Contractors who wash solar plants for a living need a machine that takes over the scrubbing. Today their people work with poles from ladders and roof edges, which is slow and dangerous. They want a radio-controlled solar panel cleaning robot that drives on the panels and washes them with brushes and water, while its operator stands off the array.

The contractor owns the machines, sends them out daily by trailer and pays for every repair. Worn or bent parts must therefore come off on site with hand tools. Row ends leave little room to turn, so the robot must wash equally well in both directions. It must stop by itself at a panel edge and on loss of radio.

We expect to sell 300 a year, at a works cost of at most €6,000 each. The maker is an ordinary machine builder with machining, sheet-metal, welding, finishing and assembly departments. Its suppliers cover castings, plastics and rubber mouldings, extrusions, drives and electronics.

| Need | Target or limit |
|---|---|
| Width washed in one pass | at least 1,000 mm |
| Travel speed | at least 35 m/min |
| Work per charge | 4 h |
| Panel tilt | up to 12°, wet |
| Drag of 50 m supply hose | 100 N, any direction |
| Mean pressure of running gear on glass | at most 8 kPa |
| Length x width, for the trailer | at most 1,500 x 1,400 mm |
| Mass, carried by two people | at most 50 kg |
| Water supply | 3 bar, 12 l/min; ISO 6150 B plug on the robot |
| Protection | IP65 |
| Panel edge at full speed | running gear stays on the glass |
| Brush change on site | 10 min |

## Design

## What the glass and the hose demand

I size the loads for a 50 kg robot. Two carriers take about 250 N each. On a 12° panel the slope pulls with 50 x 9.81 x sin 12° = 102 N, the hose adds 100 N and the brushes perhaps 20 N. The running gear must push about 220 N without slipping on wet glass.

The hose also tries to tip the robot. Pulling at 370 mm height it gives 37 N m; the weight resists with 490 N x 0.197 m = 97 N m over the end rollers. With the centre of mass some 130 mm up, a 12° slope takes about 13 N m of that.

## Tracks between two brushes

Four wheels would be cheaper. But 490 N on four patches of about 100 x 20 mm is 61 kPa, far over the limit. Two tracks, 100 mm wide with 394 mm between their end rollers, give 490 / (2 x 0.394 x 0.1) = 6.2 kPa.

One brush ahead would wash well one way only; on the way back the tracks would run over dirt first. I put one 1,100 mm roller brush at each end. The two modules share their design and are turned 180°, so spares fit either end. Only the spray bars differ, in their place, their mounting and their inlet.

## A brush that works on a stop

A freely floating module would follow the glass, but it weighs about 8.8 kg and presses with roughly 13 N m about its pivot. At the brush, 212 mm ahead, that is 61 N, while I estimate that soft bristles carry 15 to 25 N. They would collapse. So the module rests on two stops and can only swing up, by 27°.

The 200 mm brush has its axis 84 mm above the glass, so the bristles engage 16 mm. Eccentric sleeves with a throw of 2 mm act 76 mm behind the pivot and shift the brush by 2 x 212 / 76 = 5.6 mm either way.

## Turning the brush inside the trailer width

In line with the brush, a 94 mm motor with a planetary gearhead of about 40 mm would stand 134 mm beyond its arm. With one at each opposite corner the robot would be some 1,380 mm wide, nearly all the limit. A right-angle worm gearmotor lies along the arm instead, under a cover 65 mm deep. It gives 4 N m at 300 rpm, against about 1 N m for 10 N of bristle friction at 100 mm radius. Its peak is 10 N m.

The motor bolts to a 3 mm aluminium arm, which also carries its heat away. A keyed dog and a pin in an open slot drive the roller. At the other end a sealed 6002 bearing sits in a turned housing.

## Driving the tracks

A T10 toothed belt can't slip on its pulley. With 28 teeth one turn is 280 mm, so 150 rpm gives 42 m/min. Each 180 W worm gearmotor is rated at 8 N m; at the 44.6 mm pitch radius that is 180 N, or 359 N for both tracks against the 220 N needed. A spring brake holds the robot without power.

If I bolted the gearbox rigidly, its bearings would fight those of the pulley. It hangs by its hollow shaft on the drive shaft, and an arm with a soft bush takes the torque. Belt pull goes into a 6002 bearing on each side. The stainless shaft sees 16 x 20,000 / (π x 11³) = 77 MPa at peak torque, taking only the 11 mm core under the keyseat.

Four acetal rollers a side spread the weight. Over the 82 mm between bearings, acetal grows 0.38 mm more than the steel axle for 50 K of warming, so each seat is 0.3 mm deeper than its bearing. A guide rib in the belt runs in grooves 0.5 mm wider than itself. The idler axle slides 8 mm in forks for tension.

## A box without tooling

A moulded box would need a tool of perhaps €80,000, or €267 a robot over the first year. Within the cost aim I'd rather spend that on the drives. The box is a folded 2 mm 5052 aluminium tub, welded between 3 mm sides and powder coated. Brackets, arms, hoods and track plates are also laser cut, most of them folded; this asks for bends at one thickness radius and open corners. Hubs, flanges and housings are turned from 6061, drive shafts, roller axles and stop sleeves from 303 stainless. The four pulleys are sawn from toothed extrusion, which saves cutting teeth.

A foam gasket seals the lid, and steel sleeves limit its squeeze. Each drive shaft has a lip seal, and its flange has an O-ring. Screws through clearance holes in the skin get bonded seals.

## Water to both brushes

The hose joins a rotary union on a bridge above the lid, so it can trail anywhere. Its 100 N pull, about 150 mm above the lid, loads the bridge with 15 N m, or about 190 N on each of two M4 screws 40 mm from the other pair.

Each spray bar has five 110° nozzles at 235 mm pitch. The lower, rear ones stand about 84 mm above the glass, where a fan is 2 x 84 x tan 55° = 240 mm wide, so neighbours just meet if the full 3 bar reaches them; the loss in union and hoses has to be worked out. Ten nozzles at 1 l/min use 10 l/min.

## Power, leads and stopping

The 25.9 V, 40 Ah pack holds 1,036 Wh. The hatch has no room for a taller case than 160 x 202 x 122 mm. The 98 cells, 14 abreast in 7 groups, fit it lying down: two long, ten wide and five high take about 131 x 190 x 95 mm. The pack feeds an 80 A fuse, a contactor and four 25 A branches. Main leads run behind the battery guides. Brush and sensor leads plug into the end walls and are clipped inside the beams, so a module comes away without opening the box.

Ultrasonic sensors look down 653 mm from the middle, 456 mm ahead of the last roller. At a lost echo the controller stops the tracks. Lost radio or the stop button drops the contactor, and the track brakes close.

## Building and mending it

Box first, then drive units from inside, pulleys, belts and rollers, outer roller carriers, electronics, side plates, lid, and last the finished modules. Four M5 screws free the idle arm with its bearing, and the brush slides off its dog. To remove a module, its plugs and hose are parted and the pivot bushes drawn back; the bristle setting stays.

## Against the brief

- **Washed width:** met, 1,100 mm against 1,000 mm.
- **Both directions:** missed. In reverse the leading brush scrubs dry glass, as the rear spray bar lies inboard of it. That bar must move outboard, like the front one.
- **Speed:** met, 42 m/min at rated motor speed against 35.
- **Four hours:** to be tested; by my estimate a new pack only just lasts at full hose drag. The tracks take 120 N x 0.7 m/s / 0.72 = 117 W and the brushes 63 / 0.84 = 75 W; with motors at 85 % that is 226 W. I allow 16 W for the two brakes, 6 W for the contactor and 8 W for controls, sensors and lamp, 256 W in all. So 1,036 Wh last 4.0 h, where the 777 Wh of a 30 Ah pack, about 1.9 kg lighter, would last 3.0 h. A worn pack will fall short, and at the rated 660 W of all four motors, 806 W from the pack, even a new one lasts only 1.3 h. The tracks' running resistance is still left out, so cells of higher capacity must give a reserve.
- **Tilt and hose drag:** drive force met, 359 N against 227 N at 52.4 kg. Grip to be tested: with the brushes carrying up to 50 N, the tracks need a friction of about 0.5 on wet glass. A slip could send the robot off a roof, so there it must hang on a safety line; its eye, its anchorage and a take-up that keeps slack out of the brushes have to be worked out.
- **Pressure:** met, 6.5 of 8 kPa at 52.4 kg. This is a mean; it peaks under the rollers.
- **Size:** met, 1,350 x 1,234 mm of 1,500 x 1,400 mm.
- **Mass:** missed by my estimate. The budget was 45 kg, but the pieces add up to about 52.4 kg. Lifting out the 7.5 kg battery brings it to 45 kg. At least 2.4 kg must be saved in sheet parts or by lighter cells, not fewer of them; carrying the pack separately is for the buyer to allow.
- **Water:** met, 10 of 12 l/min at 3 bar, with the required plug.
- **IP65:** to be tested.
- **Edge and radio stop:** to be tested. At 0.7 m/s and 0.2 s delay, 316 mm remain for braking, which needs 0.8 m/s², 2 m/s² more when running down a 12° slope and 1.9 m/s² more if the hose pulls that way. Together that takes about 248 N, or a friction of about 0.55.
- **Brush change:** four screws; the time is to be tested.
- **Repair on site:** brush and modules come off with hand tools; tracks and drive units have to be tried.
- **Cost:** not costed; the parts must be priced against €6,000 before release. Folded sheet, shared module parts, extruded pulley stock and bought drives serve it.

Three weak spots stay open. The front hose crosses the battery hatch and must be pulled from its tee before the hatch opens; it needs another route. The rear hose bends to an estimated 34 mm radius with its module fully raised, under three diameters; it needs a longer loop. And a module on stops doesn't follow a step down between panels; the buyer must say how deep these are, as the bristles reach only 16 mm.

## No line, a dry brush, too much weight

The model that follows has neither the safety line, the moved spray bar nor the weight savings yet. The line holds up release, and so do the spray bar and the weight, as they miss the brief.

design.py (build123d, millimetres) builds the pieces and their assembly, and ends with product, the parts list, where each made piece names the folder of its shop programs. Part 1 of 3:

FILE: design.py
"""Tracked solar panel cleaning robot with two roller brushes. +x is forward, +y left."""

import math
from contextlib import contextmanager

from build123d import *


X, Y, Z = Vector(1, 0, 0), Vector(0, 1, 0), Vector(0, 0, 1)
SIDES = (1, -1)
PITCH = {3: 0.5, 4: 0.7, 5: 0.8, 6: 1, 8: 1.25}  # ISO metric coarse
CLEAR = {3: 3.4, 4: 4.5, 5: 5.5, 6: 6.6, 8: 9}
CLINCH = {3: (4.2, 6.3, 1.5), 4: (5.4, 7.9, 2), 5: (6.4, 8.7, 2)}  # hole, body, height
STANDOFF = {3: (4.2, 8), 4: (7.1, 10)}  # hole, length
BONDED_SEALS, BONDED_T = {4: (4.5, 7), 5: (5.7, 9), 6: (6.7, 11)}, 1  # bore, outside; thickness
WASHERS = {5: (10, 1), 6: (12, 1.6)}  # ISO 7089: outside, thickness
G18, G18_PITCH = 9.728, 0.907  # ISO 228 G1/8
G14, G14_PITCH = 13.157, 1.337  # ISO 228 G1/4
THIN, SHEET, STOUT, PLATE = 1.5, 2, 3, 5  # sheet thicknesses; each is bent at a radius of one thickness
EDGE_BREAK = 0.3  # cut edges that a hand meets are chamfered on long pieces and tumbled on short ones; not drawn
WHEEL_BEARING, ROLLER_BEARING = (15, 32, 9, 20.4), (12, 28, 8, 17.1)  # 6002, 6001: bore, outside, width, inner ring
SHAFT, KEY, KEYSEAT_W, KEYSEAT, KEYWAY, SLIP_FIT = 15, 5, 4.98, 3, 2.3, 0.03  # DIN 6885 key in a P9 seat; depths in shaft and hub
SEAT_FIT, ACETAL_FIT, JOURNAL_FIT = 0.02, 0.1, 0.01  # interference of the bearings in aluminium (N7), in acetal and on a journal (k6)

# Box
BOX_X, BOX_Y, FLOOR, RIM = 311, 130, 60, 210  # half length, half width, underside, top of the lips
LAP, END_LIP = 20, 15
TUB_X, WALL_Y = BOX_X - STOUT, BOX_Y - STOUT
LID_X, LID_Y, DECK, SKIRT = 314, 133, 214, 26
LID_SCREWS = [(x, s * 120) for x in (-264, 0, 264) for s in SIDES] + [(e * 300, s * 71) for e in SIDES for s in SIDES]
SOCKET_Y, SOCKET_Z, SOCKET_DEPTH, SOCKET_FLANGE_T, PLUG_L, VENT_Z, VENT = 86, 163, 14, 3, 40, 124, 12
SOCKETS = {1: (24, 34, 26), -1: (16, 26, 19)}  # for a brush motor, for its edge sensors: thread, flange, pitch of the four screws
LAMP, AERIAL, BUTTON = (278, 78, 22), (278, 0, 12), (278, -78, 19)  # x, y, thread
HANDLE_ROD, HANDLE_SPAN, HANDLE_LEG, HANDLE_RISE, HANDLE_CRANK, HANDLE_BEND, HANDLE_Z = 11, 144, 22, 38, 50, 17, 176

# Hatch and battery
HATCH_X, HATCH_L, HATCH_W, HATCH_H, HATCH_TOP = 140, 206, 250, 20, 235
BAY_X, BAY_L, BAY_W, COAMING = 145, 174, 212, 15  # opening under the hatch
HINGE_X, HINGE_Y, HINGE_Z, HINGE_SCREW, HINGE_FOOT, HATCH_OPEN = 29, 88, 226, 15, 8, 100
LATCH_X, LATCH_L, LATCH_W, LATCH_TRAVEL = 199, 50, 22, 8
BOLT_REACH, BOLT_RAMP = 3, (6.5, 12)  # under the edge of the bay; run and rise of its ramp
BATTERY_L, BATTERY_W, BATTERY_H, BATTERY_PLAY, STRAP_Y = 160, 202, 122, 1, 60
GASKET_T, HATCH_SEAL_T = 3, 6  # foam before it is squeezed by a third
GASKET_STOP = 7  # a steel sleeve round each lid screw takes its clamp load
GUIDE_SCREWS, GUIDE_Y = (-60, -50, 50, 60), BATTERY_W / 2 + BATTERY_PLAY
GUIDE_FOOT, GUIDE_KNEE, GUIDE_WING, FLARE, FLARES = 110, 195, 24, 25, (12, 17)  # the tops flare by 25 degrees, on back and wings

# Electronics
TRAY_Z, TRAY_STEPS = FLOOR + STANDOFF[4][1], ((290, 108), (-52, 45), (-196, 35), (-290, 0))  # x, half width behind it
TRAY_TOP = TRAY_Z + STOUT
TRAY_SCREWS = [(x, s * y) for x, y in ((-270, 29), (55, 60), (275, 96)) for s in SIDES]
DRIVERS, DRIVER_EARS = {"left track": 81, "right track": -81, "front brush": 27, "rear brush": -27}, 42  # y, in a row at x = 0
BOARD_X, BOARD_L, BOARD_W, BOARD_T, BOARD_Z = -135, 110, 84, 1.6, TRAY_Z + STANDOFF[3][1]
BOARD_HOLES = [(e * 50, s * 37) for e in SIDES for s in SIDES]
PORTS = {"left track": (-30, 36), "right track": (-30, -36), "front brush": (30, 36), "rear brush": (30, -36),
         "lamp": (0, 36), "button": (0, -36), "rear sensors": (-49, 0), "front sensors": (49, -21), "receiver": (49, 0), "power": (49, 21)}
RECEIVER, FUSE_BLOCK, CONTACTOR, MAIN_FUSE = (-64, 0, 28, 90), (-240, 0, 42, 0), (262, 38, 28, 90), (262, -38, 30, 90)  # x, y, half span and angle of two screws

# Running gear
TRACK_Y, TRACK_W, WHEEL_W = 190.5, 100, 98
SIDE_Y = 251  # inner face of a side plate
AXLE_X, AXLE_Z, TENSION = 237, 112, 8
ROLLER_XS, ROLLER_Z, ROLLER_D = (-197, -65, 65, 197), 34.5, 50
T10, T10_DEPTH, T10_PLD, BELT_BACK, TREAD, TREAD_DEPTH, TREAD_SEAM = 10, 2.5, 0.93, 2, 5, 1.5, 33  # ISO 17396 T10; the splice lies at that tooth
PULLEY_TEETH, PULLEY_BORE, PULLEY_RIM, PULLEY_HUB, SPOKES, SPOKE = 28, 29, 33.5, 19, 6, 3
PULLEY_R = PULLEY_TEETH * T10 / (2 * math.pi) - T10_PLD
RIB_W, RIB_H, GROOVE_W, GROOVE_DEPTH = 13, 8, 13.5, 8.5  # guide rib, from the root of the teeth
ROLLER_GROOVE = GROOVE_DEPTH - T10_DEPTH  # the rollers run on the tips of the teeth
LOW_POSTS, ROD = [(e * 173, 77) for e in SIDES], 14
MID_POSTS, EAR_RODS = [(-114, 123), (0, 77), (114, 123)], [(e * 298, 172) for e in SIDES]
ROD_FLATS, FLATS_L, SPIGOT, SPIGOT_L, SPIGOT_PLAY = 12, 8, 10, 4.5, 0.1  # spanner flats; spigots in the carriers
ROLLER_BORE, ROLLER_COLLAR, IDLER_COLLAR = 24, 14, 19
ROLLER_FLOAT = 0.3  # behind each bearing, which is pressed in flush: warm acetal grows more than the steel axle
SPAN = SIDE_Y - BOX_Y
INNER_SPAN = SPAN - 2 * PLATE
MOTOR_BOLTS = [(e * 16.5, s * 39.7) for e in SIDES for s in SIDES]
FLANGE_D, FLANGE_T, FLANGE_LIP, EAR_R, EAR_HOLE, PILOT = 96, 12, 2, 28, 40, 39.8  # flange and stub have pilots in the ears of the carriers
GEARBOX_W, GEARBOX_PCD, QUILL_BORE, QUILL_D, QUILL_L = 56, 65, 14, 25, 63  # worm gearbox size 030 and its hollow shaft
TRACK_CENTRES, TRACK_MOTOR_D, TRACK_MOTOR_X = 30, 60, (55, 145, 180)  # motor from, brake from, to
TORQUE_R, TORQUE_GAP, TORQUE_PIN, TORQUE_BUSH = 40, 3.5, (8, 20), (16, 7)  # the arm stands off the flange; diameters and lengths
FLANGE_Y = WALL_Y - FLANGE_T
GEARBOX_Y = FLANGE_Y - TORQUE_GAP - PLATE - GEARBOX_W / 2
ORING, CORD, ORING_GROOVE = 44, 1.5, (2, 1.15)  # ISO 3601 O-ring; width and depth of its groove
SEAL_LAND, SEAL_D, SEAL_W = 20, 32, 7  # DIN 3760 seal
HUB_D, HUB_T, HUB_L, HUB_PCD, TRACK_KEY_L = 66, 5.5, 34, 52, 25
HUB_Y = TRACK_Y - WHEEL_W / 2 - HUB_T
BLOCK_T, BLOCK_R, BLOCK_BORE, BLOCK_DROP, JACK_DROP, JACK_FACE, JACK_BOSS, FORK = 8, 13, 15.25, 22, 17, 25, (-15, -1), 15
BLOCK_PLAY = 0.5  # endways, beside each tension block: it takes up the scatter of the plate's thickness

# Brush module: s runs from the back of the beam to the brush, t stands square to it
BEAM_X, BEAM_Z, LEAN = 379, 133, 20
BEAM_H, BEAM_D, IDLE_Y, DRIVE_Y = 66, 30, -571, 552  # the last two: inner faces of the arms
BRUSH_S, BRUSH_D, BRUSH_L, CORE_D, CORE_BORE, CORE_L, PIN_IN = 143, 200, 1100, 50, 32, 1068, 11
PIVOT, STOP_PIN, STOP_D, STOP_THROW, STOP_HEX, STOP_L = (-77, -15), (-153, -4), 13, 2, 14, 10
LIFT = 27  # a module works on its stops, and swings up by this
STUB_PLUG, STUB_COLLAR, STUB_HUB, STUB_BORE, PIN_D, KEY_L = 22, 3, 17, 22, 5, 16
END_FLOAT = 1.5  # of the core between its two stubs
NEST = 0.4  # play a side where coated pieces go over or into one another
BUSH_D, BUSH_BORE, BUSH_L, THRUST = 10, 6.2, 6.8, 2
BRACKET_Y, BRACKET_TOP, BRACKET_FOOT, BRACKET_L, BRACKET_FLANGE = SIDE_Y + PLATE + THRUST + 0.2, 31, -35, 162, 26
BRACKET_SCREWS, BRACKET_SCREW_OUT = (17, -2, -21), 16
WINDOW_W, WINDOW_OUT, TAIL_ROOT = 16, 18, -139  # a module lifts off: the drawn-back bush passes the window, the stop sleeve the root of the tail
ARM_SCREWS, ARM_SCREW_Y, ARM_FLANGE = (11, 23), -560, 23
HOUSING_D, HOUSING_T, HOUSING_PCD = 56, 12, 43
HANDLE_S, END_PLATE_SCREWS, WEB_HOLES = 18, [(17, s * 20) for s in SIDES], [(-562, s * 17) for s in SIDES]
CABLE_Y, CABLE_T, WEB_GROMMET, GROMMET = 205, -8, (25, 19), (14, 10)  # hole and bore: the plugs pass through
BEAM_CLIP_S, BEAM_CLIP_YS, CLIP_REACH = 11, (435, 345, 255, -255, -345, -435, -505), {4: 9, 8: 11}  # cable: screw to cable
WORM_CENTRES, WORM_HEIGHT, WORM_TILT, WHEEL_CASE, BRUSH_MOTOR_D, BRUSH_MOTOR_X = 25, 30, 11, (62, 52), 57, (34, 42, 128)  # brush gearmotor
MOTOR_PILOT, MOTOR_PCD, BRUSH_SHAFT_L, MOTOR_LEAD_S, MOTOR_SOCKET, MOTOR_PLUG = 32, 50, 28, 22, 14, (18, 36)  # its face, socket and plug
MOTOR_Y = DRIVE_Y + STOUT
COVER_R, COVER_W, COVER_SCREW_OUT, COVER_TOP_SCREWS, COVER_BACK_SCREW = 49, 65, 11, (110, 130), 18
SUPPORT_Y, SUPPORT_W, SUPPORT_SCREWS = 527.5, 29, [(s * 8.5, t) for s in SIDES for t in (-2, 20)]
HOOD_Y = SUPPORT_Y + SUPPORT_W / 2 + STOUT + NEST + SHEET  # its welded ends go over the supports and the front spray bar
HOOD_CORNER, HOOD_FACETS, HOOD_LIPS = (493, 223), ((75, 4), (68, 22)), (22, 44)  # facets: width, slope
HOOD_SCREWS, CLIP_YS, CLIP_U = [(514, 212), (546, 210), (578, 202)], (-345, -130, 130, 345), 12
SENSOR_Y, SENSOR_Z, SENSOR_W, SENSOR_D, SENSOR_H, SENSOR_FOOT, SENSOR, SENSOR_LEAD = 345, 170, 67, 42, 38, 15, 18, -7
SENSOR_NOSE, SENSOR_BODY = 6, 26  # below and above the floor of its housing
SENSOR_SCREWS = [(s * 42, e * 11) for s in SIDES for e in SIDES]

# Water
SWIVEL_X, BRIDGE_H, BRIDGE_Y, BRIDGE_FOOT, TEE_Z, HOSE, HOSE_BORE = -34, 81, 37, 58, 259, 12, 8
BRIDGE_SCREWS = [(e * 20, s * 49) for e in SIDES for s in SIDES]
VALVE_AT, VALVE_L = (-262, 24, 302), 84
BAR_D, BAR_WALL, BAR_L, BAR_TILT, NOZZLE_YS = 18, 2, 1086, 10, (-470, -235, 0, 235, 470)  # the riser leans; the nozzles point straight down, behind the edge sensors
FRONT_BAR, REAR_BAR, KEEPER_SPAN = (615, 180), (-32, -25.5), 35  # x, z under the hood; s, t in the brackets
BOSS_D, BOSS_HOLE, BOSS_DIP, BOSS_L, RISER_L = 16, 10, 3, 14, 31
INLETS = {"front": ("Riser", RISER_L), "rear": ("Nozzle boss", BOSS_L)}  # the low rear one leaves its hose room to bend as the module swings up


def along(point, length, degrees):
    return point[0] + length * math.cos(math.radians(degrees)), point[1] + length * math.sin(math.radians(degrees))


def leaning(s, t):
    """x, z of a point of the front module."""
    return along(along((BEAM_X, BEAM_Z), s, -LEAN), t, 90 - LEAN)


RIDGE = along(HOOD_CORNER, HOOD_FACETS[0][0], -HOOD_FACETS[0][1])
EAVE = along(RIDGE, HOOD_FACETS[1][0], -HOOD_FACETS[1][1])
HOOD_FACE = EAVE[0] + THIN / 2


def at(x, y, z, up=Z, right=None):
    """A place whose own z points along up."""
    up = Vector(up)
    return Location(Plane((x, y, z), x_dir=right or (X if abs(up.X) < 1e-6 else Y), z_dir=up))


def circle_of(diameter, count, start=0):
    return [along((0, 0), diameter / 2, start + k * 360 / count) for k in range(count)]


def outline(*corners):
    """A closed sketch through corners (x, y) or (x, y, radius)."""
    with BuildSketch() as sketch:
        with BuildLine():
            Polyline(*[c[:2] for c in corners], close=True)
        make_face()
        for x, y, radius in (c for c in corners if len(c) == 3):
            fillet(sketch.vertices().sort_by_distance((x, y, 0))[0], radius)
    face = sketch.face()
    return Sketch([face if face.normal_at().Z > 0 else -face])


def both_ways(*corners):
    """The corners and their mirror images about x = 0."""
    return [*corners, *[(-c[0], *c[1:]) for c in reversed(corners)]]


def bent(thickness, *middle):
    """Section of a bent sheet about its middle line; the inside radius is one thickness."""
    points = [Vector(p) for p in middle]
    ways = [(b - a).normalized() for a, b in zip(points, points[1:])]
    faces = {1: [], -1: []}
    for point, before, after in zip(points, [ways[0], *ways], [*ways, ways[-1]]):
        mitre = Z.cross(before + after) / (1 + before.dot(after)) * (thickness / 2)
        turning = before.cross(after).Z
        for side, corners in faces.items():
            radius = [thickness if turning * side > 0 else 2 * thickness] if abs(turning) > 1e-6 else []
            corners.append((point.X + side * mitre.X, point.Y + side * mitre.Y, *radius))
    return outline(*faces[1], *reversed(faces[-1]))


def prism(plane, sketch, start, end, mode=Mode.ADD):
    """Extrudes a sketch from start to end along x (Plane.YZ), y (Plane.XZ) or z (Plane.XY)."""
    way = Vector(*map(abs, plane.z_dir))
    extrude(Pos(way * start) * (plane * sketch), amount=end - start, dir=way, mode=mode)


def block(xs, ys, zs, mode=Mode.ADD):
    with Locations((sum(xs) / 2, sum(ys) / 2, sum(zs) / 2)):
        Box(*(abs(b - a) for a, b in (xs, ys, zs)), mode=mode)


def holes(diameter, axis, *centres, length=16):
    with Locations(*[at(*c, up=axis) for c in centres]):
        Cylinder(diameter / 2, length, mode=Mode.SUBTRACT)


def turned(*corners, place=Location(), mode=Mode.ADD):
    """Revolves a half section of corners (diameter, z) or (diameter, z, chamfer) about z."""
    points, section = [Vector(c[0] / 2, c[1]) for c in corners], []
    for k, (corner, point) in enumerate(zip(corners, points)):
        neighbours = (points[k - 1], points[(k + 1) % len(points)])
        section += [point + (n - point).normalized() * corner[2] for n in neighbours] if len(corner) == 3 else [point]
    axis = Axis(place.position, Plane(place).z_dir)
    revolve(place * (Plane.XZ * outline(*[(p.X, p.Y) for p in section])), axis, mode=mode)


def tapped(size, depth, place, pitch=None):
    """A blind thread down from place, with its tap drill three pitches deeper."""
    pitch = pitch or PITCH[size]
    core, end = round((size - pitch) * 20) / 20, depth + 3 * pitch
    turned((0, 0), (size, 0), (size, -depth), (core, -depth), (core, -end), (0, -end - 0.3 * core), place=place, mode=Mode.SUBTRACT)


def countersunk(size, depth, *places):
    """For ISO 10642 heads."""
    for place in places:
        head, bore = 2.24 * size, CLEAR[size]
        turned((0, 0), (head, 0), (bore, (bore - head) / 2), (bore, -depth), (0, -depth), place=place, mode=Mode.SUBTRACT)


def hexagon(flats, start, end, mode=Mode.ADD):
    with BuildSketch() as sketch:
        RegularPolygon(flats / 2, 6, major_radius=False)
    prism(Plane.XY, sketch.sketch, start, end, mode)


def pan(half_x, half_y, depth):
    """A folded pan under z = 0, welded at its corner seams."""
    middle, flat, low = SHEET / 2, 2 * SHEET, -depth  # each corner has a bend relief
    for plane, reach, width in ((Plane.XZ, half_x, half_y), (Plane.YZ, half_y, half_x)):
        prism(plane, bent(SHEET, *both_ways((reach - middle, low), (reach - middle, -middle))), flat - width, width - flat)
    for s in SIDES:
        block((s * half_x, s * (half_x - SHEET)), (SHEET + 0.2 - half_y, half_y - SHEET - 0.2), (low, -flat - 1))
        block((0.5 - half_x, half_x - 0.5), (s * half_y, s * (half_y - SHEET)), (low, -flat - 1))


# ---------------------------------------------------------------- box

def socket_screws(side):
    half = SOCKETS[side][2] / 2
    return [(e * half, s * half) for e in SIDES for s in SIDES]


def make_tub():
    x, low, top = TUB_X - SHEET / 2, FLOOR + SHEET / 2, RIM - SHEET / 2
    half = WALL_Y - STOUT
    with BuildPart() as tub:
        prism(Plane.XZ, bent(SHEET, *both_ways((TUB_X - END_LIP, top), (x, top), (x, low))), -half, half)
        for s in SIDES:  # room for the lips of the sides
            block((-BOX_X, BOX_X), (s * (BOX_Y - LAP - 0.3), s * BOX_Y), (RIM - 2 * SHEET, RIM), Mode.SUBTRACT)
        for s, (thread, _, _) in SOCKETS.items():
            holes(thread + 0.3, X, *[(e * x, e * s * SOCKET_Y, SOCKET_Z) for e in SIDES])
            holes(CLINCH[3][0], X, *[(e * x, e * s * SOCKET_Y + dy, SOCKET_Z + dz) for e in SIDES for dy, dz in socket_screws(s)])
        holes(VENT + 0.3, X, *[(x, s * SOCKET_Y, VENT_Z) for s in SIDES])
        holes(CLINCH[4][0], Z, *[(px, py, top) for px, py in LID_SCREWS if abs(py) < BOX_Y - LAP], length=4)
        holes(STANDOFF[4][0], Z, *[(px, py, low) for px, py in TRAY_SCREWS])
    return tub.part


def make_left_side():
    y, inner, flat = BOX_Y - STOUT / 2, BOX_Y - LAP, BOX_X - 2 * STOUT
    top, low, x = RIM - STOUT / 2, FLOOR - STOUT / 2, BOX_X - STOUT / 2
    with BuildPart() as side:
        prism(Plane.YZ, bent(STOUT, (inner, top), (y, top), (y, low), (inner, low)), -flat, flat)
        prism(Plane.XY, bent(STOUT, *both_ways((x, inner), (x, y))), FLOOR + STOUT, RIM - 2 * STOUT)
        holes(CLINCH[4][0], Z, *[(px, py, top) for px, py in LID_SCREWS if py > inner], length=4)
        holes(CLEAR[6], Y, *[(px, y, pz) for px, pz in LOW_POSTS + MID_POSTS + EAR_RODS], *[(e * HANDLE_SPAN / 2, y, HANDLE_Z) for e in SIDES])
        holes(CLEAR[4], Y, *[(BAY_X + dx, y, HANDLE_Z) for dx in GUIDE_SCREWS])
        holes(CLEAR[5], Y, *[(dx - AXLE_X, y, AXLE_Z + dz) for dx, dz in MOTOR_BOLTS])
        holes(EAR_HOLE + 0.6, Y, (-AXLE_X, y, AXLE_Z))
    return side.part


def make_right_side():
    with BuildPart() as side:
        add(make_left_side())
        mirror(about=Plane.XZ, mode=Mode.REPLACE)
    return side.part


def make_lid():
    with BuildPart() as lid:
        pan(LID_X, LID_Y, SKIRT)
        prism(Plane.XY, Pos(BAY_X, 0) * outline(*both_ways((BAY_L / 2, -BAY_W / 2, SHEET), (BAY_L / 2, BAY_W / 2, SHEET))), -SHEET, 0, Mode.SUBTRACT)
        holes(CLEAR[4], Z, *[(x, y, 0) for x, y in LID_SCREWS])
        holes(CLINCH[4][0], Z, *[(SWIVEL_X + x, y, 0) for x, y in BRIDGE_SCREWS])
        holes(CLINCH[3][0], Z, *[(HINGE_X - HINGE_FOOT, s * HINGE_Y + e * HINGE_SCREW, 0) for s in SIDES for e in SIDES])
        for x, y, thread in (LAMP, AERIAL, BUTTON):
            holes(thread + 0.3, Z, (x, y, 0))
    return lid.part


def make_lid_gasket():
    with BuildPart() as gasket:
        with BuildSketch():
            RectangleRounded(2 * (TUB_X - 1), 2 * WALL_Y, 3)
            RectangleRounded(2 * (TUB_X - END_LIP), 2 * (BOX_Y - LAP + 1), 3, mode=Mode.SUBTRACT)
            with Locations(*LID_SCREWS):
                Circle(GASKET_STOP / 2, mode=Mode.SUBTRACT)
        extrude(amount=GASKET_T)
    return gasket.part


def make_coaming():  # half of the upstand round the battery bay
    x, y = (BAY_L + SHEET) / 2, (BAY_W + SHEET) / 2
    with BuildPart() as coaming:
        prism(Plane.XY, bent(SHEET, (-x + SHEET / 2 + 0.3, y), (x, y), (x, -y - SHEET / 2)), 0, COAMING)
    return coaming.part


def make_hatch():
    with BuildPart() as hatch:
        pan(HATCH_L / 2, HATCH_W / 2, HATCH_H)
        with BuildSketch():
            with Locations((LATCH_X - HATCH_X, 0)):
                RectangleRounded(LATCH_L + 0.4, LATCH_W + 0.4, 0.5)
        extrude(amount=-SHEET, mode=Mode.SUBTRACT)
        holes(CLINCH[3][0], X, *[(-HATCH_L / 2, s * HINGE_Y + e * HINGE_SCREW, HINGE_Z - HATCH_TOP) for s in SIDES for e in SIDES])
    return hatch.part


def make_hatch_seal():
    with BuildPart() as seal:
        with BuildSketch():
            RectangleRounded(BAY_L + 14, BAY_W + 14, 4)
            RectangleRounded(BAY_L - 8, BAY_W - 8, 2, mode=Mode.SUBTRACT)
        extrude(amount=HATCH_SEAL_T)
    return seal.part


HANDLE_THREAD = 11


def make_handle():
    knee = along((HANDLE_LEG, 0), HANDLE_RISE, HANDLE_CRANK)
    leg = [(HANDLE_SPAN / 2, 0, 0), (HANDLE_SPAN / 2, 0, HANDLE_LEG), (HANDLE_SPAN / 2, knee[1], knee[0])]
    with BuildPart() as handle:
        with BuildLine():
            FilletPolyline(*both_ways(*leg), radius=HANDLE_BEND)
        with BuildSketch():
            with Locations(leg[0]):
                Circle(HANDLE_ROD / 2)
        sweep()
        for e in SIDES:
            tapped(6, HANDLE_THREAD, at(e * HANDLE_SPAN / 2, 0, 0, -Z))
    return handle.part


def make_battery_guide():  # its flared tops lie outside the opening of the bay and lead the pack in
    x, back = BATTERY_L / 2 + BATTERY_PLAY + SHEET / 2, SHEET / 2
    flat, top = 1.5 * SHEET, GUIDE_KNEE - 3 * SHEET
    with BuildPart() as guide:
        prism(Plane.XY, bent(SHEET, *both_ways((x, -GUIDE_WING), (x, back))), GUIDE_FOOT, top)
        prism(Plane.YZ, bent(SHEET, (back, top - 1), (back, GUIDE_KNEE), along((back, GUIDE_KNEE), FLARES[0], 90 - FLARE)), flat + 1 - x, x - flat - 1)
        for e in SIDES:
            prism(Plane.XZ, bent(SHEET, (e * x, top - 1), (e * x, GUIDE_KNEE), along((e * x, GUIDE_KNEE), FLARES[1], 90 - e * FLARE)), -GUIDE_WING, back - flat - 1)
        with BuildSketch(Plane.XZ):
            with Locations((0, (GUIDE_FOOT + HANDLE_Z) / 2)):
                SlotOverall(110, 36)
        extrude(amount=-SHEET, mode=Mode.SUBTRACT)
        holes(STANDOFF[4][0], Y, *[(dx, 0, HANDLE_Z) for dx in GUIDE_SCREWS])
    return guide.part


def tray_taps():
    units = [(0, y, DRIVER_EARS, 0) for y in DRIVERS.values()] + [RECEIVER, FUSE_BLOCK, CONTACTOR, MAIN_FUSE]
    return [along((x, y), e * half, angle) for x, y, half, angle in units for e in SIDES]


def make_tray():  # carries the battery and all the electronics; its tongue lies between the track motors
    edge = [corner for (x, y), (behind, _) in zip(TRAY_STEPS, TRAY_STEPS[1:]) for corner in ((x, y, 4), (behind, y, 4))]
    with BuildPart() as tray:
        with BuildSketch():
            add(outline(*edge, *[(x, -y, r) for x, y, r in reversed(edge)]))
            with Locations(*[(BAY_X, s * 42) for s in SIDES]):
                RectangleRounded(130, 70, 8, mode=Mode.SUBTRACT)
            with Locations(*[(BAY_X + e * (BATTERY_L / 2 + 2), STRAP_Y) for e in SIDES]):
                SlotOverall(32, 4, rotation=90, mode=Mode.SUBTRACT)
        extrude(amount=STOUT)
        holes(CLEAR[4], Z, *[(x, y, 0) for x, y in TRAY_SCREWS])
        holes(3, Z, *[(x, y, 0) for x, y in tray_taps()])
        holes(STANDOFF[3][0], Z, *[(BOARD_X + x, y, 0) for x, y in BOARD_HOLES])
    return tray.part


def make_controller_board():
    with BuildPart() as board:
        with BuildSketch():
            Rectangle(BOARD_L, BOARD_W)
            with Locations(*BOARD_HOLES):
                Circle(1.6, mode=Mode.SUBTRACT)
        extrude(amount=BOARD_T)
    return board.part


def make_water_bracket():
    y, top, foot = BRIDGE_Y - STOUT / 2, BRIDGE_H - STOUT / 2, STOUT / 2
    with BuildPart() as bracket:
        prism(Plane.YZ, bent(STOUT, *both_ways((BRIDGE_FOOT, foot), (y, foot), (y, top))), -30, 30)
        prism(Plane.XZ, outline(*both_ways((28, 0), (28, 2 * STOUT), (22, BRIDGE_H - 2 * STOUT), (22, BRIDGE_H))), -BRIDGE_FOOT, BRIDGE_FOOT, Mode.INTERSECT)
        fillet(bracket.edges().filter_by(Axis.Z).filter_by(lambda e: abs(e.center().Y) > BRIDGE_FOOT - 0.1), 5)
        holes(CLEAR[4], Z, *[(px, py, 0) for px, py in BRIDGE_SCREWS])
        holes(20.5, Z, (0, 0, top))
    return bracket.part


# ---------------------------------------------------------------- running gear

def make_side_plate():
    with BuildPart() as plate:
        with BuildSketch():
            add(outline(*both_ways((125, 67, 60), (193, 37, 50), (314, 130, 20), (314, 196, 14), (197, 196, 20), (156, 170, 20))))
            with Locations(*[(e * AXLE_X, AXLE_Z) for e in SIDES]):
                SlotCenterToCenter(TENSION, CLEAR[6], mode=Mode.SUBTRACT)  # the idler slides in one; at the other the carrier places the stub
            with Locations(*LOW_POSTS, *MID_POSTS, *both_ways(leaning(*PIVOT), leaning(*STOP_PIN))):
                Circle(CLEAR[6] / 2, mode=Mode.SUBTRACT)
            with Locations(*both_ways((68, 140))):
                Circle(2.5, mode=Mode.SUBTRACT)
        extrude(amount=PLATE)
        countersunk(6, PLATE, *[Pos(x, z, PLATE) for x, z in EAR_RODS])
    return plate.part


def make_roller_carrier():
    face, shelf, roof, tip = AXLE_X - JACK_FACE, AXLE_Z - BLOCK_DROP, AXLE_Z + BLOCK_R + 0.2, AXLE_X + BLOCK_R + TENSION / 2
    fork = [(AXLE_X + 3, 80, 3), (AXLE_X + 3, shelf, 2), (face, shelf, 2.5), (face, roof, 2.5), (tip, roof, 2), (tip, roof + FORK, 5),
            (face - FORK, roof + FORK, 8), (face - FORK, 104, 8), (161, 104, 8)]  # guides the tension block and bears its jack screw
    drive = (-AXLE_X, AXLE_Z)
    shoulder = along(drive, EAR_R, 36)
    ear = [(-159, 90, 8), (*along(shoulder, 48, -54), 8), shoulder, (-AXLE_X, AXLE_Z - EAR_R), (-209, AXLE_Z - EAR_R, 8)]  # places a bearing of the drive pulley
    with BuildPart() as carrier:
        with BuildSketch():
            add(outline((100, 21, 40), (128, 25, 40), (209, 23, 10), (209, 46, 10), *fork, (148, 49, 3), (120, 61, 40),
                        (-120, 61, 40), (-148, 49, 3), *ear, (-209, 23, 10), (-128, 25, 40), (-100, 21, 40)))
            with Locations(drive):
                Circle(EAR_R)
                Circle(EAR_HOLE / 2, mode=Mode.SUBTRACT)
            with Locations((0, 39)):
                SlotOverall(70, 9, mode=Mode.SUBTRACT)
            for e in SIDES:
                with Locations(*[(e * (92 + 13 * k), 40) for k in range(4)]):
                    SlotOverall(13, 5.5, rotation=90 - e * 25, mode=Mode.SUBTRACT)
            with Locations(*[(x, ROLLER_Z) for x in ROLLER_XS]):
                Circle((ROLLER_BEARING[0] + SPIGOT_PLAY) / 2, mode=Mode.SUBTRACT)
            with Locations(*LOW_POSTS):
                Circle(SPIGOT / 2, mode=Mode.SUBTRACT)
        extrude(amount=PLATE)
    return carrier.part


POST_THREAD, AXLE_THREAD = 15, 18


def post(length, spigot=0):
    """A rod whose spanner flats lie in the gap between box and track."""
    small = SPIGOT - SPIGOT_PLAY
    foot = [(small, -spigot, 0.5), (small, 0)] if spigot else []
    head = [(small, length), (small, length + spigot, 0.5)] if spigot else []
    with BuildPart() as rod:
        turned((0, -spigot), *foot, (ROD, 0, 0.5), (ROD, length, 0.5), *head, (0, length + spigot))
        for s in SIDES:
            block((-ROD, ROD), (s * ROD_FLATS / 2, s * ROD), (0, FLATS_L), Mode.SUBTRACT)
        tapped(6, POST_THREAD, Pos(0, 0, length + spigot))
        tapped(6, POST_THREAD, at(0, 0, -spigot, -Z))
    return rod.part


def make_cross_rod():
    return post(SPAN)


def make_carrier_spacer():
    return post(INNER_SPAN, SPIGOT_L)


def axle(inner, outer, bearing, collar):
    """A fixed axle whose collar lies between the two bearings of a wheel."""
    shoulder, journal = WHEEL_W / 2 - bearing[2], bearing[0] + JOURNAL_FIT
    turned((0, -inner), (journal, -inner, 0.5), (journal, -shoulder), (collar, -shoulder), (collar, shoulder), (journal, shoulder), (journal, outer, 0.5), (0, outer))


def make_roller_axle():  # its ends stand in the carriers
    end = INNER_SPAN / 2 + SPIGOT_L
    with BuildPart() as shaft:
        axle(end, end, ROLLER_BEARING, ROLLER_COLLAR)
        for e in SIDES:
            tapped(8, AXLE_THREAD, at(0, 0, e * end, e * Z))
    return shaft.part


def make_idler_axle():  # screwed to the side plate; its inner end lies in a tension block, clear of the box
    with BuildPart() as shaft:
        axle(SPAN / 2 - 0.5, SPAN / 2, WHEEL_BEARING, IDLER_COLLAR)
        tapped(6, POST_THREAD, Pos(0, 0, SPAN / 2))
    return shaft.part


def spacer(bearing, length):
    """Fills the room beside a bearing's inner ring, so that no press fit has to hold it endways."""
    with BuildPart() as sleeve:
        bore, outside = bearing[0] + 0.1, bearing[0] + 4
        turned((bore, 0, 0.3), (outside, 0, 0.3), (outside, length, 0.3), (bore, length, 0.3))
    return sleeve.part


def make_roller_spacer():
    return spacer(ROLLER_BEARING, (INNER_SPAN - WHEEL_W) / 2)


def make_idler_spacer():
    return spacer(WHEEL_BEARING, (SPAN - WHEEL_W) / 2 - BLOCK_T - BLOCK_PLAY)


def make_gearbox_spacer():
    return spacer(WHEEL_BEARING, FLANGE_Y + FLANGE_LIP - GEARBOX_Y - QUILL_L / 2)


def rib_groove(diameter, depth):
    turned(*[(d, e * GROOVE_W / 2) for d, e in ((diameter - 2 * depth, -1), (diameter + 2, -1), (diameter + 2, 1), (diameter - 2 * depth, 1))], mode=Mode.SUBTRACT)


def bearing_seats(bearing, fit, end_float=0):
    seat, width = bearing[1] - fit, bearing[2] + end_float
    for e in SIDES:
        turned((0, 0), (seat + 1, 0), (seat, -0.5), (seat, -width), (0, -width), place=at(0, 0, e * WHEEL_W / 2, e * Z), mode=Mode.SUBTRACT)


def make_roller():
    end = WHEEL_W / 2
    with BuildPart() as roller:
        turned((ROLLER_BORE, -end), (ROLLER_D, -end, 1), (ROLLER_D, end, 1), (ROLLER_BORE, end))
        bearing_seats(ROLLER_BEARING, ACETAL_FIT, ROLLER_FLOAT)
        rib_groove(ROLLER_D, ROLLER_GROOVE)
    return roller.part


def pulley_section():
    """Extruded T10 pulley stock: a toothed rim on six spokes, three of them with a screw boss."""
    with BuildSketch() as windows:
        Circle(PULLEY_RIM)
        Circle(PULLEY_HUB, mode=Mode.SUBTRACT)
        with PolarLocations(PULLEY_RIM / 2, SPOKES):
            Rectangle(PULLEY_RIM + 2, SPOKE, mode=Mode.SUBTRACT)
        with PolarLocations(HUB_PCD / 2, 3):
            Circle(5, mode=Mode.SUBTRACT)
        fillet(windows.vertices(), 0.8)
    with BuildSketch() as section:
        Circle(PULLEY_R)
        with PolarLocations(PULLEY_R, PULLEY_TEETH):
            add(outline((-2.8, -1.9), (1, -3.6), (1, 3.6), (-2.8, 1.9)), mode=Mode.SUBTRACT)
        add(windows.sketch, mode=Mode.SUBTRACT)
        Circle(PULLEY_BORE / 2, mode=Mode.SUBTRACT)
    return section.sketch


HUB_THREAD = 14


def make_pulley():
    with BuildPart() as pulley:
        extrude(pulley_section(), amount=WHEEL_W / 2, both=True)
        bearing_seats(WHEEL_BEARING, SEAT_FIT)
        rib_groove(2 * PULLEY_R, GROOVE_DEPTH)
        for x, y in circle_of(HUB_PCD, 3):
            tapped(5, HUB_THREAD, at(x, y, -WHEEL_W / 2, -Z))
    return pulley.part


HUB_SCREWS, HOUSING_SCREWS = circle_of(HUB_PCD, 3, 60), circle_of(HOUSING_PCD, 4, 45)
GEARBOX_SCREWS, MOTOR_SCREWS = circle_of(GEARBOX_PCD, 4, 45), circle_of(MOTOR_PCD, 4, 45)


def keyway(bore, start, end):
    block((0, bore / 2 + KEYWAY), (-KEY / 2, KEY / 2), (start, end), Mode.SUBTRACT)


def keyseat(diameter, z, length):
    with BuildSketch(Plane.YZ.offset(diameter / 2 - KEYSEAT)) as seat:
        with Locations((0, z)):
            SlotOverall(length, KEYSEAT_W, rotation=90)
    extrude(seat.sketch, amount=KEY, mode=Mode.SUBTRACT)


def make_drive_hub():  # lies between the collar of the shaft and the outer bearing
    pilot, nose, step = WHEEL_BEARING[1] - SEAT_FIT - 0.04, PULLEY_BORE - 1, HUB_T + WHEEL_BEARING[2] - 1
    with BuildPart() as hub:
        turned((SHAFT, 0, 0.5), (HUB_D, 0, 0.5), (HUB_D, HUB_T, 0.5), (pilot, HUB_T), (pilot, step, 0.5), (nose, step), (nose, HUB_L, 1), (SHAFT, HUB_L, 0.5))
        keyway(SHAFT, 0, HUB_L)
        countersunk(5, HUB_T, *[at(x, y, 0, -Z) for x, y in HUB_SCREWS])
    return hub.part


FLANGE_L, PIN_FIT = FLANGE_T + STOUT + SPIGOT_L, 0.02


def make_motor_flange():  # holds the inner bearing of the drive shaft, its seal, an O-ring against the wall and the torque pin
    seat, lip = WHEEL_BEARING[1] - SEAT_FIT, WHEEL_BEARING[1] - 4
    with BuildPart() as flange:
        turned((lip, 0, 0.5), (FLANGE_D, 0, 0.5), (FLANGE_D, FLANGE_T, 0.5), (PILOT, FLANGE_T), (PILOT, FLANGE_L, 0.5), (seat, FLANGE_L, 0.7), (seat, FLANGE_LIP), (lip, FLANGE_LIP))
        inner, outer, floor = ORING + CORD - ORING_GROOVE[0], ORING + CORD + ORING_GROOVE[0], FLANGE_T - ORING_GROOVE[1]
        turned((inner, floor), (outer, floor), (outer, FLANGE_T), (inner, FLANGE_T), mode=Mode.SUBTRACT)
        holes(5, Z, *[(x, y, FLANGE_T / 2) for x, y in MOTOR_BOLTS])
        holes(TORQUE_PIN[0] - PIN_FIT, Z, (TORQUE_R, 0, FLANGE_T / 2))
    return flange.part


def make_torque_arm():  # the gearmotor hangs on the drive shaft, and this keeps it from turning
    half, lobe = 35, 13
    with BuildPart() as arm:
        with BuildSketch():
            add(outline((-half, -half, 12), (half, -half, 12), (half, -lobe, 3), (TORQUE_R + lobe, -lobe, 12), (TORQUE_R + lobe, lobe, 12), (half, lobe, 3), (half, half, 12), (-half, half, 12)))
            Circle(QUILL_D / 2 + 5, mode=Mode.SUBTRACT)
            with Locations((TORQUE_R, 0)):
                Circle(TORQUE_BUSH[0] / 2, mode=Mode.SUBTRACT)
        extrude(amount=PLATE)
        countersunk(6, PLATE, *[Pos(x, y, PLATE) for x, y in GEARBOX_SCREWS])
    return arm.part


STUB_L, JOURNAL = SIDE_Y - TRACK_Y - WHEEL_W / 2 + WHEEL_BEARING[2], SHAFT + JOURNAL_FIT


def make_pulley_stub():  # holds the outer bearing of a drive pulley; its pilot stands in the outer carrier
    pilot = STUB_L - PLATE
    with BuildPart() as stub:
        turned((6, 0), (JOURNAL, 0, 0.5), (JOURNAL, WHEEL_BEARING[2]), (20, WHEEL_BEARING[2]), (20, pilot), (PILOT, pilot, 0.5), (PILOT, STUB_L, 0.5), (6, STUB_L))
    return stub.part


# Along the drive shaft, z is the distance from the middle of the box
SHAFT_ENDS, SHAFT_SHOULDER = (GEARBOX_Y - QUILL_L / 2 + 2, HUB_Y + HUB_L - 2), FLANGE_Y + FLANGE_LIP + WHEEL_BEARING[2]
SHAFT_KEYS = ((QUILL_BORE, GEARBOX_Y + 10), (SHAFT, HUB_Y + HUB_L / 2 - 1))  # diameter, middle


def make_drive_shaft():  # runs in the flange's bearing and, through hub and pulley, in the stub's
    (inner, outer), quill, hub, step = SHAFT_ENDS, QUILL_BORE - SLIP_FIT, SHAFT - SLIP_FIT, GEARBOX_Y + QUILL_L / 2 + 2
    with BuildPart() as shaft:
        turned((0, inner), (quill, inner, 0.5), (quill, step - 1.5), (JOURNAL, step), (JOURNAL, SHAFT_SHOULDER), (SEAL_LAND, SHAFT_SHOULDER),
               (SEAL_LAND, HUB_Y, 1), (hub, HUB_Y), (hub, outer, 0.5), (0, outer))
        for diameter, z in SHAFT_KEYS:
            keyseat(diameter, z, TRACK_KEY_L)
        tapped(6, POST_THREAD + 1, at(0, 0, inner, -Z))
    return shaft.part


def make_tension_block():  # slides in the fork of a carrier
    back, front = JACK_BOSS
    with BuildPart() as slider:
        with BuildSketch():
            add(outline((back, -BLOCK_DROP, 1), (front, -BLOCK_DROP, 1), (front, -BLOCK_R, 1), (BLOCK_R, -BLOCK_R, 8), (BLOCK_R, BLOCK_R, 2), (back, BLOCK_R, 2)))
            Circle(BLOCK_BORE / 2, mode=Mode.SUBTRACT)
        extrude(amount=BLOCK_T)
        holes(4, X, ((back + front) / 2, -JACK_DROP, BLOCK_T / 2))
    return slider.part


def belt_runs():
    """The pitch line, forward from the top of the drive pulley: (centre, radius, first normal, angle, length) of each run and wrap."""
    big, small = PULLEY_R + T10_PLD, ROLLER_D / 2 + T10_DEPTH + T10_PLD
    dx, dz = AXLE_X - ROLLER_XS[-1], AXLE_Z - ROLLER_Z
    slope = math.degrees(math.atan2(dz, dx) - math.asin((big - small) / math.hypot(dx, dz)))
    wheels = [((AXLE_X, AXLE_Z), big, 180 - slope), ((ROLLER_XS[-1], ROLLER_Z), small, slope), ((ROLLER_XS[0], ROLLER_Z), small, slope), ((-AXLE_X, AXLE_Z), big, 180 - slope)]
    runs, normal = [], 90
    for (last, last_radius, _), (centre, radius, wrap) in zip(wheels[-1:] + wheels, wheels):
        runs.append((last, last_radius, normal, 0, math.dist(along(last, last_radius, normal), along(centre, radius, normal))))
        runs.append((centre, radius, normal, wrap, radius * math.radians(wrap)))
        normal -= wrap
    return runs


BELT_RUNS = belt_runs()
BELT_LENGTH = sum(run[-1] for run in BELT_RUNS)
BELT_TEETH = round(BELT_LENGTH / T10)


def on_belt(distance, height):
    distance %= BELT_LENGTH
    for centre, radius, normal, wrap, length in BELT_RUNS:
        if distance <= length:
            return along(along(centre, radius + height, normal - wrap * distance / length), 0 if wrap else distance, normal - 90)
        distance -= length


def belt_loop(height):
    with BuildSketch() as loop:
        with BuildLine():
            for k, (centre, radius, normal, wrap, _) in enumerate(BELT_RUNS):
                if wrap:
                    ThreePointArc(*[along(centre, radius + height, normal - wrap * f) for f in (0, 0.5, 1)])
                else:
                    Line(along(centre, radius + height, normal), along(BELT_RUNS[k + 1][0], BELT_RUNS[k + 1][1] + height, normal))
        make_face()
    return loop.face().outer_wire()


def belt_pattern(count, shape):
    return Wire.make_polygon([on_belt(k * BELT_LENGTH / count + u, h) for k in range(count) for u, h in shape])


def make_track_belt():  # the notches of the guide rib are not drawn
    land, tip = -T10_PLD + 0.15, -T10_PLD - T10_DEPTH + 0.05
    teeth = belt_pattern(BELT_TEETH, [(-2.65, land), (-1.7, tip), (1.7, tip), (2.65, land), (5, land)])
    with BuildPart() as belt:
        extrude(Face(belt_loop(BELT_BACK - T10_PLD), [teeth]), amount=TRACK_W / 2, both=True)
        extrude(Face(belt_loop(0), [belt_loop(-T10_PLD - RIB_H)]), amount=RIB_W / 2, both=True)
    return belt.part


def make_track_tread():  # the rough-top cover is drawn as cross ribs
    base = BELT_BACK - T10_PLD
    ribs = belt_pattern(2 * BELT_TEETH, [(0, base + TREAD - TREAD_DEPTH), (1.2, base + TREAD), (3.8, base + TREAD)])
    with BuildPart() as tread:
        extrude(Face(ribs, [belt_loop(base)]), amount=TRACK_W / 2, both=True)
        x, z = on_belt(TREAD_SEAM * BELT_LENGTH / BELT_TEETH, base + TREAD)
        block((x - 1, x + 1), (z - TREAD / 2, z), (-TRACK_W, TRACK_W), Mode.SUBTRACT)  # splice of the cover
    return tread.part

# ---------------------------------------------------------------- brush module

def make_beam():
    t, web = (BEAM_H - STOUT) / 2, STOUT / 2
    with BuildPart() as beam:
        prism(Plane.XZ, bent(STOUT, (BEAM_D, t), (web, t), (web, -t), (BEAM_D, -t)), IDLE_Y + STOUT, DRIVE_Y)
        with BuildSketch(Plane.YZ):
            with Locations(*[(s * y, e * 14) for y in (352, 460) for s in SIDES for e in SIDES]):
                RectangleRounded(85, 10, 3)
        extrude(amount=STOUT, mode=Mode.SUBTRACT)
        holes(CLINCH[5][0], X, *[(web, y, z) for y, z in beam_web_nuts()])
        holes(CLINCH[5][0], Z, *[(s, ARM_SCREW_Y, e * t) for s in ARM_SCREWS for e in SIDES])
        holes(CLEAR[6], Z, *[(HANDLE_S, s * HANDLE_SPAN / 2, t) for s in SIDES])
        holes(GROMMET[0], Z, *[(HANDLE_S, s * HANDLE_SPAN / 2, -t) for s in SIDES], (HANDLE_S, -SUPPORT_Y, t))  # for the driver and the sensor cable
        holes(WEB_GROMMET[0], X, *[(web, s * CABLE_Y, CABLE_T) for s in SIDES])
        holes(CLEAR[3], Z, *[(BEAM_CLIP_S, y, -t) for y in BEAM_CLIP_YS])
        holes(CLEAR[3], X, *[(web, y, z) for y, z in WEB_HOLES])
    return beam.part


def beam_web_nuts():
    return [(s * (BRACKET_Y + BRACKET_SCREW_OUT), t) for s in SIDES for t in BRACKET_SCREWS] + [(s * SUPPORT_Y + y, t) for s in SIDES for y, t in SUPPORT_SCREWS]


def make_beam_end():  # welded into the drive end of the beam
    t = BEAM_H / 2 - STOUT
    with BuildPart() as end:
        with BuildSketch():
            add(outline((STOUT, -t, STOUT), (BEAM_D, -t), (BEAM_D, t), (STOUT, t, STOUT)))
            with Locations((BEAM_D, 0)):  # for the motor's plug
                SlotCenterToCenter(2 * (BEAM_D - MOTOR_LEAD_S), MOTOR_PLUG[0] + 2, mode=Mode.SUBTRACT)
        extrude(amount=BLOCK_T)
        holes(6, Z, *[(s, t, 0) for s, t in END_PLATE_SCREWS], length=3 * BLOCK_T)
    return end.part


def make_left_bracket():
    web, top, foot, flat = STOUT / 2, BRACKET_TOP - 2 * STOUT, BRACKET_FOOT + 2 * STOUT, -2 * STOUT
    tail, notch, notch_t = STOP_PIN[1] - STOP_D / 2, BAR_D + 2 * NEST, REAR_BAR[1] - NEST
    with BuildPart() as bracket:
        prism(Plane.XZ, outline((flat, foot), (flat, top), (-128, top, 3), (TAIL_ROOT, tail, 3), (-BRACKET_L, tail, 3), (-BRACKET_L, foot)), 0, STOUT)
        prism(Plane.YZ, bent(STOUT, (web, top - 1), (web, BRACKET_TOP - web), (BRACKET_FLANGE - 6, BRACKET_TOP - web)), -122, flat)
        prism(Plane.YZ, bent(STOUT, (web, foot + 1), (web, BRACKET_FOOT + web), (BRACKET_FLANGE, BRACKET_FOOT + web)), -BRACKET_L, flat)
        prism(Plane.XY, bent(STOUT, (flat - 1, web), (-web, web), (-web, BRACKET_FLANGE)), foot, top)
        fillet(bracket.edges().filter_by(Axis.Z).filter_by(lambda e: e.center().Y > 15 and e.center().X < -100), 8)
        with BuildSketch(Plane.XZ):
            with Locations(*[(-20 - 14 * k, 4) for k in range(4)]):
                SlotOverall(28, 7, rotation=90)
            with Locations((-88, 8)):
                SlotOverall(20, 5, rotation=90)
            with Locations((-114, 2)):
                SlotOverall(38, 9, rotation=55)
        extrude(amount=-STOUT, mode=Mode.SUBTRACT)
        holes(BUSH_D + 0.3, Y, (PIVOT[0], 0, PIVOT[1]), length=2 * STOUT)  # keyhole: it drops over the screw, and the bush locks it
        block((PIVOT[0] - CLEAR[6] / 2, PIVOT[0] + CLEAR[6] / 2), (0, STOUT), (foot, PIVOT[1]), Mode.SUBTRACT)
        block((PIVOT[0] - WINDOW_W / 2, PIVOT[0] + WINDOW_W / 2), (0, WINDOW_OUT), (BRACKET_FOOT, foot + 1), Mode.SUBTRACT)
        holes(notch, Y, (REAR_BAR[0], 0, notch_t), length=2 * STOUT)  # the spray bar is clamped into the crown of this notch
        block((REAR_BAR[0] - notch / 2, REAR_BAR[0] + notch / 2), (0, BRACKET_FLANGE), (BRACKET_FOOT, notch_t), Mode.SUBTRACT)
        with BuildSketch(Plane.YZ):  # slots set the side play at the pivots; they lie under the screw heads
            with Locations(*[(BRACKET_SCREW_OUT, t) for t in BRACKET_SCREWS]):
                SlotCenterToCenter(2, CLEAR[5])
        extrude(amount=-STOUT, mode=Mode.SUBTRACT)
        holes(CLINCH[4][0], Z, *[(REAR_BAR[0] + e * KEEPER_SPAN / 2, BRACKET_SCREW_OUT, BRACKET_FOOT + web) for e in SIDES], length=STOUT)
    return bracket.part


def make_right_bracket():
    with BuildPart() as bracket:
        add(make_left_bracket())
        mirror(about=Plane.XZ, mode=Mode.REPLACE)
    return bracket.part


def make_bar_keeper():
    with BuildPart() as keeper:
        with BuildSketch():
            SlotCenterToCenter(KEEPER_SPAN, 14)
            with GridLocations(KEEPER_SPAN, 0, 2, 1):
                Circle(CLEAR[4] / 2, mode=Mode.SUBTRACT)
        extrude(amount=PLATE)
        holes(4, Z, (0, 0, 0))  # a set screw clamps the bar at its angle
    return keeper.part


def make_pivot_bush():
    with BuildPart() as bush:
        turned((BUSH_BORE, 0), (BUSH_D, 0, 0.4), (BUSH_D, BUSH_L - 1.3), (15, BUSH_L - 1.3), (15, BUSH_L, 0.3), (BUSH_BORE, BUSH_L))
    return bush.part


def make_thrust_washer():
    with BuildPart() as washer:
        with BuildSketch():
            Circle(10)
            Circle(BUSH_D / 2 + 0.15, mode=Mode.SUBTRACT)
        extrude(amount=THRUST)
    return washer.part


STOP_MARK = (5, 2, 1)  # radius, diameter and depth of the dimple on the high side


def make_stop_sleeve():  # eccentric: a spanner turns it, and sets the bristle depth from 10 to 21
    radius, diameter, depth = STOP_MARK
    with BuildPart() as sleeve:
        turned((0, 0), (STOP_D, 0, 0.3), (STOP_D, BUSH_L), (STOP_HEX + 2, BUSH_L), (STOP_HEX + 2, STOP_L, 0.5), (0, STOP_L))
        hexagon(STOP_HEX, 0, STOP_L, Mode.INTERSECT)
        holes(BUSH_BORE, Z, (-STOP_THROW, 0, STOP_L / 2))
        turned((0, 0), (diameter, 0), (diameter, 0.3 * diameter - depth), (0, -depth), place=Pos(radius, 0, STOP_L), mode=Mode.SUBTRACT)
    return sleeve.part


def make_idle_arm():  # four screws free it with its bearing and stub, and the brush slides off
    t, web, reach = (BEAM_H + STOUT) / 2 + NEST, -STOUT / 2, ARM_FLANGE - STOUT
    nose = t - 1.5 * STOUT
    with BuildPart() as arm:
        prism(Plane.YZ, bent(STOUT, (reach, t), (web, t), (web, -t), (reach, -t)), 0, BRUSH_S - 3)
        with BuildSketch(Plane.XZ):
            with Locations((BRUSH_S - nose, 0)):
                SlotCenterToCenter(2 * nose, 2 * nose)
        extrude(amount=STOUT)
        holes(22, Y, (BRUSH_S, web, 0))
        holes(CLEAR[5], Y, *[(BRUSH_S + s, web, t) for s, t in HOUSING_SCREWS])
        holes(CLEAR[5], Z, *[(s, ARM_SCREW_Y - IDLE_Y, e * t) for s in ARM_SCREWS for e in SIDES])
    return arm.part


def cover_screws():
    """(s, t, the way out) of the screws that hold a drive cover."""
    return [(s, e * COVER_R, e * Z) for s in COVER_TOP_SCREWS for e in SIDES] + [(-THIN, e * COVER_BACK_SCREW, -X) for e in SIDES]


def make_drive_arm():  # carries the gearmotor and closes the cover toward the brush
    nose, web, reach = COVER_R - THIN - NEST, STOUT / 2, 19
    t, flat, relief = nose - STOUT / 2, nose - 2.5 * STOUT, BRUSH_S - STOUT
    with BuildPart() as arm:
        with BuildSketch(Plane.XZ):
            with Locations((BRUSH_S, 0)):
                Circle(nose)
                Rectangle(nose, 2 * nose, align=(Align.MIN, Align.CENTER), mode=Mode.INTERSECT)
            add(outline((2 * STOUT, -flat), (BRUSH_S, -flat), (BRUSH_S, flat), (2 * STOUT, flat)))
        extrude(amount=-STOUT)
        prism(Plane.YZ, bent(STOUT, (reach, t), (web, t), (web, -t), (reach, -t)), 2.5 * STOUT, relief)
        prism(Plane.XY, bent(STOUT, (web, reach), (web, web), (10, web)), -flat, flat)
        holes(MOTOR_PILOT + 0.3, Y, (BRUSH_S, web, 0))
        holes(CLEAR[5], Y, *[(BRUSH_S + s, web, t) for s, t in MOTOR_SCREWS])
        holes(CLEAR[6], Y, *[(s, web, t) for s, t in END_PLATE_SCREWS], length=STOUT)
        holes(MOTOR_SOCKET + 2, Y, (MOTOR_LEAD_S, web, 0), length=STOUT)
        for s, t, out in cover_screws():
            holes(CLINCH[4][0], out, (s, COVER_SCREW_OUT, t), length=10)
    return arm.part


def make_bearing_housing():
    seat, width = WHEEL_BEARING[1] - SEAT_FIT, WHEEL_BEARING[2]
    with BuildPart() as housing:
        turned((seat, 0, 0.5), (HOUSING_D, 0, 0.5), (HOUSING_D, HOUSING_T, 1), (28, HOUSING_T, 0.5), (28, width), (seat, width))
        holes(5, Z, *[(x, y, HOUSING_T / 2) for x, y in HOUSING_SCREWS])
    return housing.part


# z = 0 of a stub is the end of the roller's core, which slides over the plug and takes the pin in an open slot
PLUG_D, COLLAR_D, IDLE_NECK = CORE_BORE - 0.1, 38, -IDLE_Y - END_FLOAT - WHEEL_BEARING[2] - CORE_L / 2
STUB_HOLLOW, KEY_Z, SET_SCREW_Z = 16, 5, 8


def make_idle_stub():
    end = IDLE_NECK + WHEEL_BEARING[2] + STOUT
    with BuildPart() as stub:
        turned((STUB_BORE, -STUB_PLUG), (PLUG_D, -STUB_PLUG, 1), (PLUG_D, 0), (COLLAR_D, 0), (COLLAR_D, STUB_COLLAR), (20, STUB_COLLAR), (20, IDLE_NECK),
               (JOURNAL, IDLE_NECK), (JOURNAL, end, 0.5), (0, end), (0, STUB_HOLLOW + 0.3 * STUB_BORE - STUB_PLUG), (STUB_BORE, STUB_HOLLOW - STUB_PLUG))
        holes(PIN_D, Y, (0, 0, -PIN_IN), length=COLLAR_D)
    return stub.part


def make_drive_stub():  # stays on the shaft of the gearmotor when the brush is changed
    with BuildPart() as stub:
        turned((SHAFT, -STUB_PLUG, 0.5), (PLUG_D, -STUB_PLUG, 1), (PLUG_D, 0), (COLLAR_D, 0), (COLLAR_D, STUB_HUB, 0.5), (SHAFT, STUB_HUB, 0.5))
        keyway(SHAFT, -STUB_PLUG, STUB_HUB)
        holes(PIN_D, Y, (0, 0, -PIN_IN), length=COLLAR_D)
        holes(4, X, (COLLAR_D / 2, 0, SET_SCREW_Z), length=COLLAR_D)  # set screw over the key
    return stub.part


def make_cover_band():  # rolled round the nose; the seam at the lower corner is welded
    t, width = COVER_R - THIN / 2, COVER_W - THIN
    with BuildPart() as band:
        prism(Plane.XZ, bent(THIN, (BRUSH_S, t), (-THIN / 2, t), (-THIN / 2, THIN + 0.2 - COVER_R)), 0, width)
        block((-THIN, BRUSH_S), (0, width), (-COVER_R, THIN - COVER_R))
        with BuildSketch(Plane.XZ):
            with Locations((BRUSH_S, 0)):
                Circle(COVER_R)
                Circle(COVER_R - THIN, mode=Mode.SUBTRACT)
                Rectangle(COVER_R, 2 * COVER_R, align=(Align.MIN, Align.CENTER), mode=Mode.INTERSECT)
        extrude(amount=-width)
        for s, t, out in cover_screws():
            holes(CLEAR[4], out, (s, COVER_SCREW_OUT, t), length=6)
    return band.part


def make_cover_face():
    with BuildPart() as face:
        with BuildSketch():
            add(outline((-THIN, -COVER_R), (BRUSH_S, -COVER_R), (BRUSH_S, COVER_R), (-THIN, COVER_R, 2 * THIN)))
            with Locations((BRUSH_S, 0)):
                Circle(COVER_R)
        extrude(amount=THIN)
    return face.part


def make_support_spine():
    knee, slope, length = (-STOUT / 2, 66), LEAN + 12.5, 94
    with BuildPart() as spine:
        prism(Plane.XZ, bent(STOUT, (knee[0], -10), knee, along(knee, length, slope)), -SUPPORT_W / 2, SUPPORT_W / 2)
        holes(CLEAR[5], X, *[(0, y, t) for y, t in SUPPORT_SCREWS])
        s, t = along(knee, length / 2 + 3, slope)
        with BuildSketch(Plane(Pos(s, 0, t) * Rot(0, -slope, 0))):
            RectangleRounded(72, 10, 3)
        extrude(amount=STOUT, both=True, mode=Mode.SUBTRACT)
    return spine.part


def make_support_cheek():
    top = BEAM_H / 2
    with BuildPart() as cheek:
        with BuildSketch():
            add(outline(leaning(-5, -10), leaning(0, -10), leaning(0, top), leaning(22, top), (*leaning(20, 54), 5), (496, 197, 20), (565, 193, 20), (586, 185, 3),
                        (593, 204, 3), (567, 215, 10), (495, 220, 10), (*leaning(-5, 70), 2)))
            with Locations(*HOOD_SCREWS):
                Circle(CLINCH[4][0] / 2, mode=Mode.SUBTRACT)
        extrude(amount=STOUT)
    return cheek.part


def on_facet(u, y, height=0.0):
    """A place on the hood's outer facet, u down from the ridge and height above its face."""
    return Pos(RIDGE[0], y, RIDGE[1]) * Rot(0, HOOD_FACETS[1][1], 0) * Pos(u, 0, THIN / 2 + height)


def make_hood():
    notch = SUPPORT_Y - SUPPORT_W / 2 - STOUT - 2
    with BuildPart() as hood:
        prism(Plane.XZ, bent(THIN, along(HOOD_CORNER, HOOD_LIPS[0], -90), HOOD_CORNER, RIDGE, EAVE, along(EAVE, HOOD_LIPS[1], -90)), -HOOD_Y, HOOD_Y)
        with Locations(*[Pos(HOOD_CORNER[0], s * (notch + 30), HOOD_CORNER[1]) * Rot(0, HOOD_FACETS[0][1], 0) for s in SIDES]):
            Box(4 * THIN, 60, 60, mode=Mode.SUBTRACT)  # the supports pass through the inner lip
        with BuildSketch(Plane(on_facet(46, 0))):
            RectangleRounded(30, 20, 1)
        extrude(amount=-THIN, mode=Mode.SUBTRACT)
        with Locations(*[on_facet(CLIP_U, y) for y in CLIP_YS]):
            Cylinder(CLEAR[3] / 2, 4, mode=Mode.SUBTRACT)
        holes(CLINCH[3][0], X, *[(EAVE[0], s * SENSOR_Y + y, SENSOR_Z + z) for s in SIDES for y, z in SENSOR_SCREWS], length=4)
        holes(GROMMET[0], X, *[(EAVE[0], s * SENSOR_Y, SENSOR_Z + SENSOR_LEAD) for s in SIDES], length=4)
    return hood.part


def make_hood_end():
    corner, ridge, eave = [(x, z - THIN / 2 / math.cos(math.radians(slope))) for (x, z), slope in ((HOOD_CORNER, 4), (RIDGE, 9), (EAVE, 22))]
    eave = along(eave, -THIN / 2 / math.cos(math.radians(22)), -22)
    with BuildPart() as end:
        with BuildSketch():
            add(outline((*corner, THIN), (corner[0] + 2, 188, 6), (562, 181, 20), (eave[0], EAVE[1] - HOOD_LIPS[1]), (*eave, THIN), (*ridge, THIN)))
            with Locations(*HOOD_SCREWS):
                Circle(CLEAR[4] / 2, mode=Mode.SUBTRACT)
            with Locations(FRONT_BAR):
                Circle(5, mode=Mode.SUBTRACT)
        extrude(amount=SHEET)
    return end.part
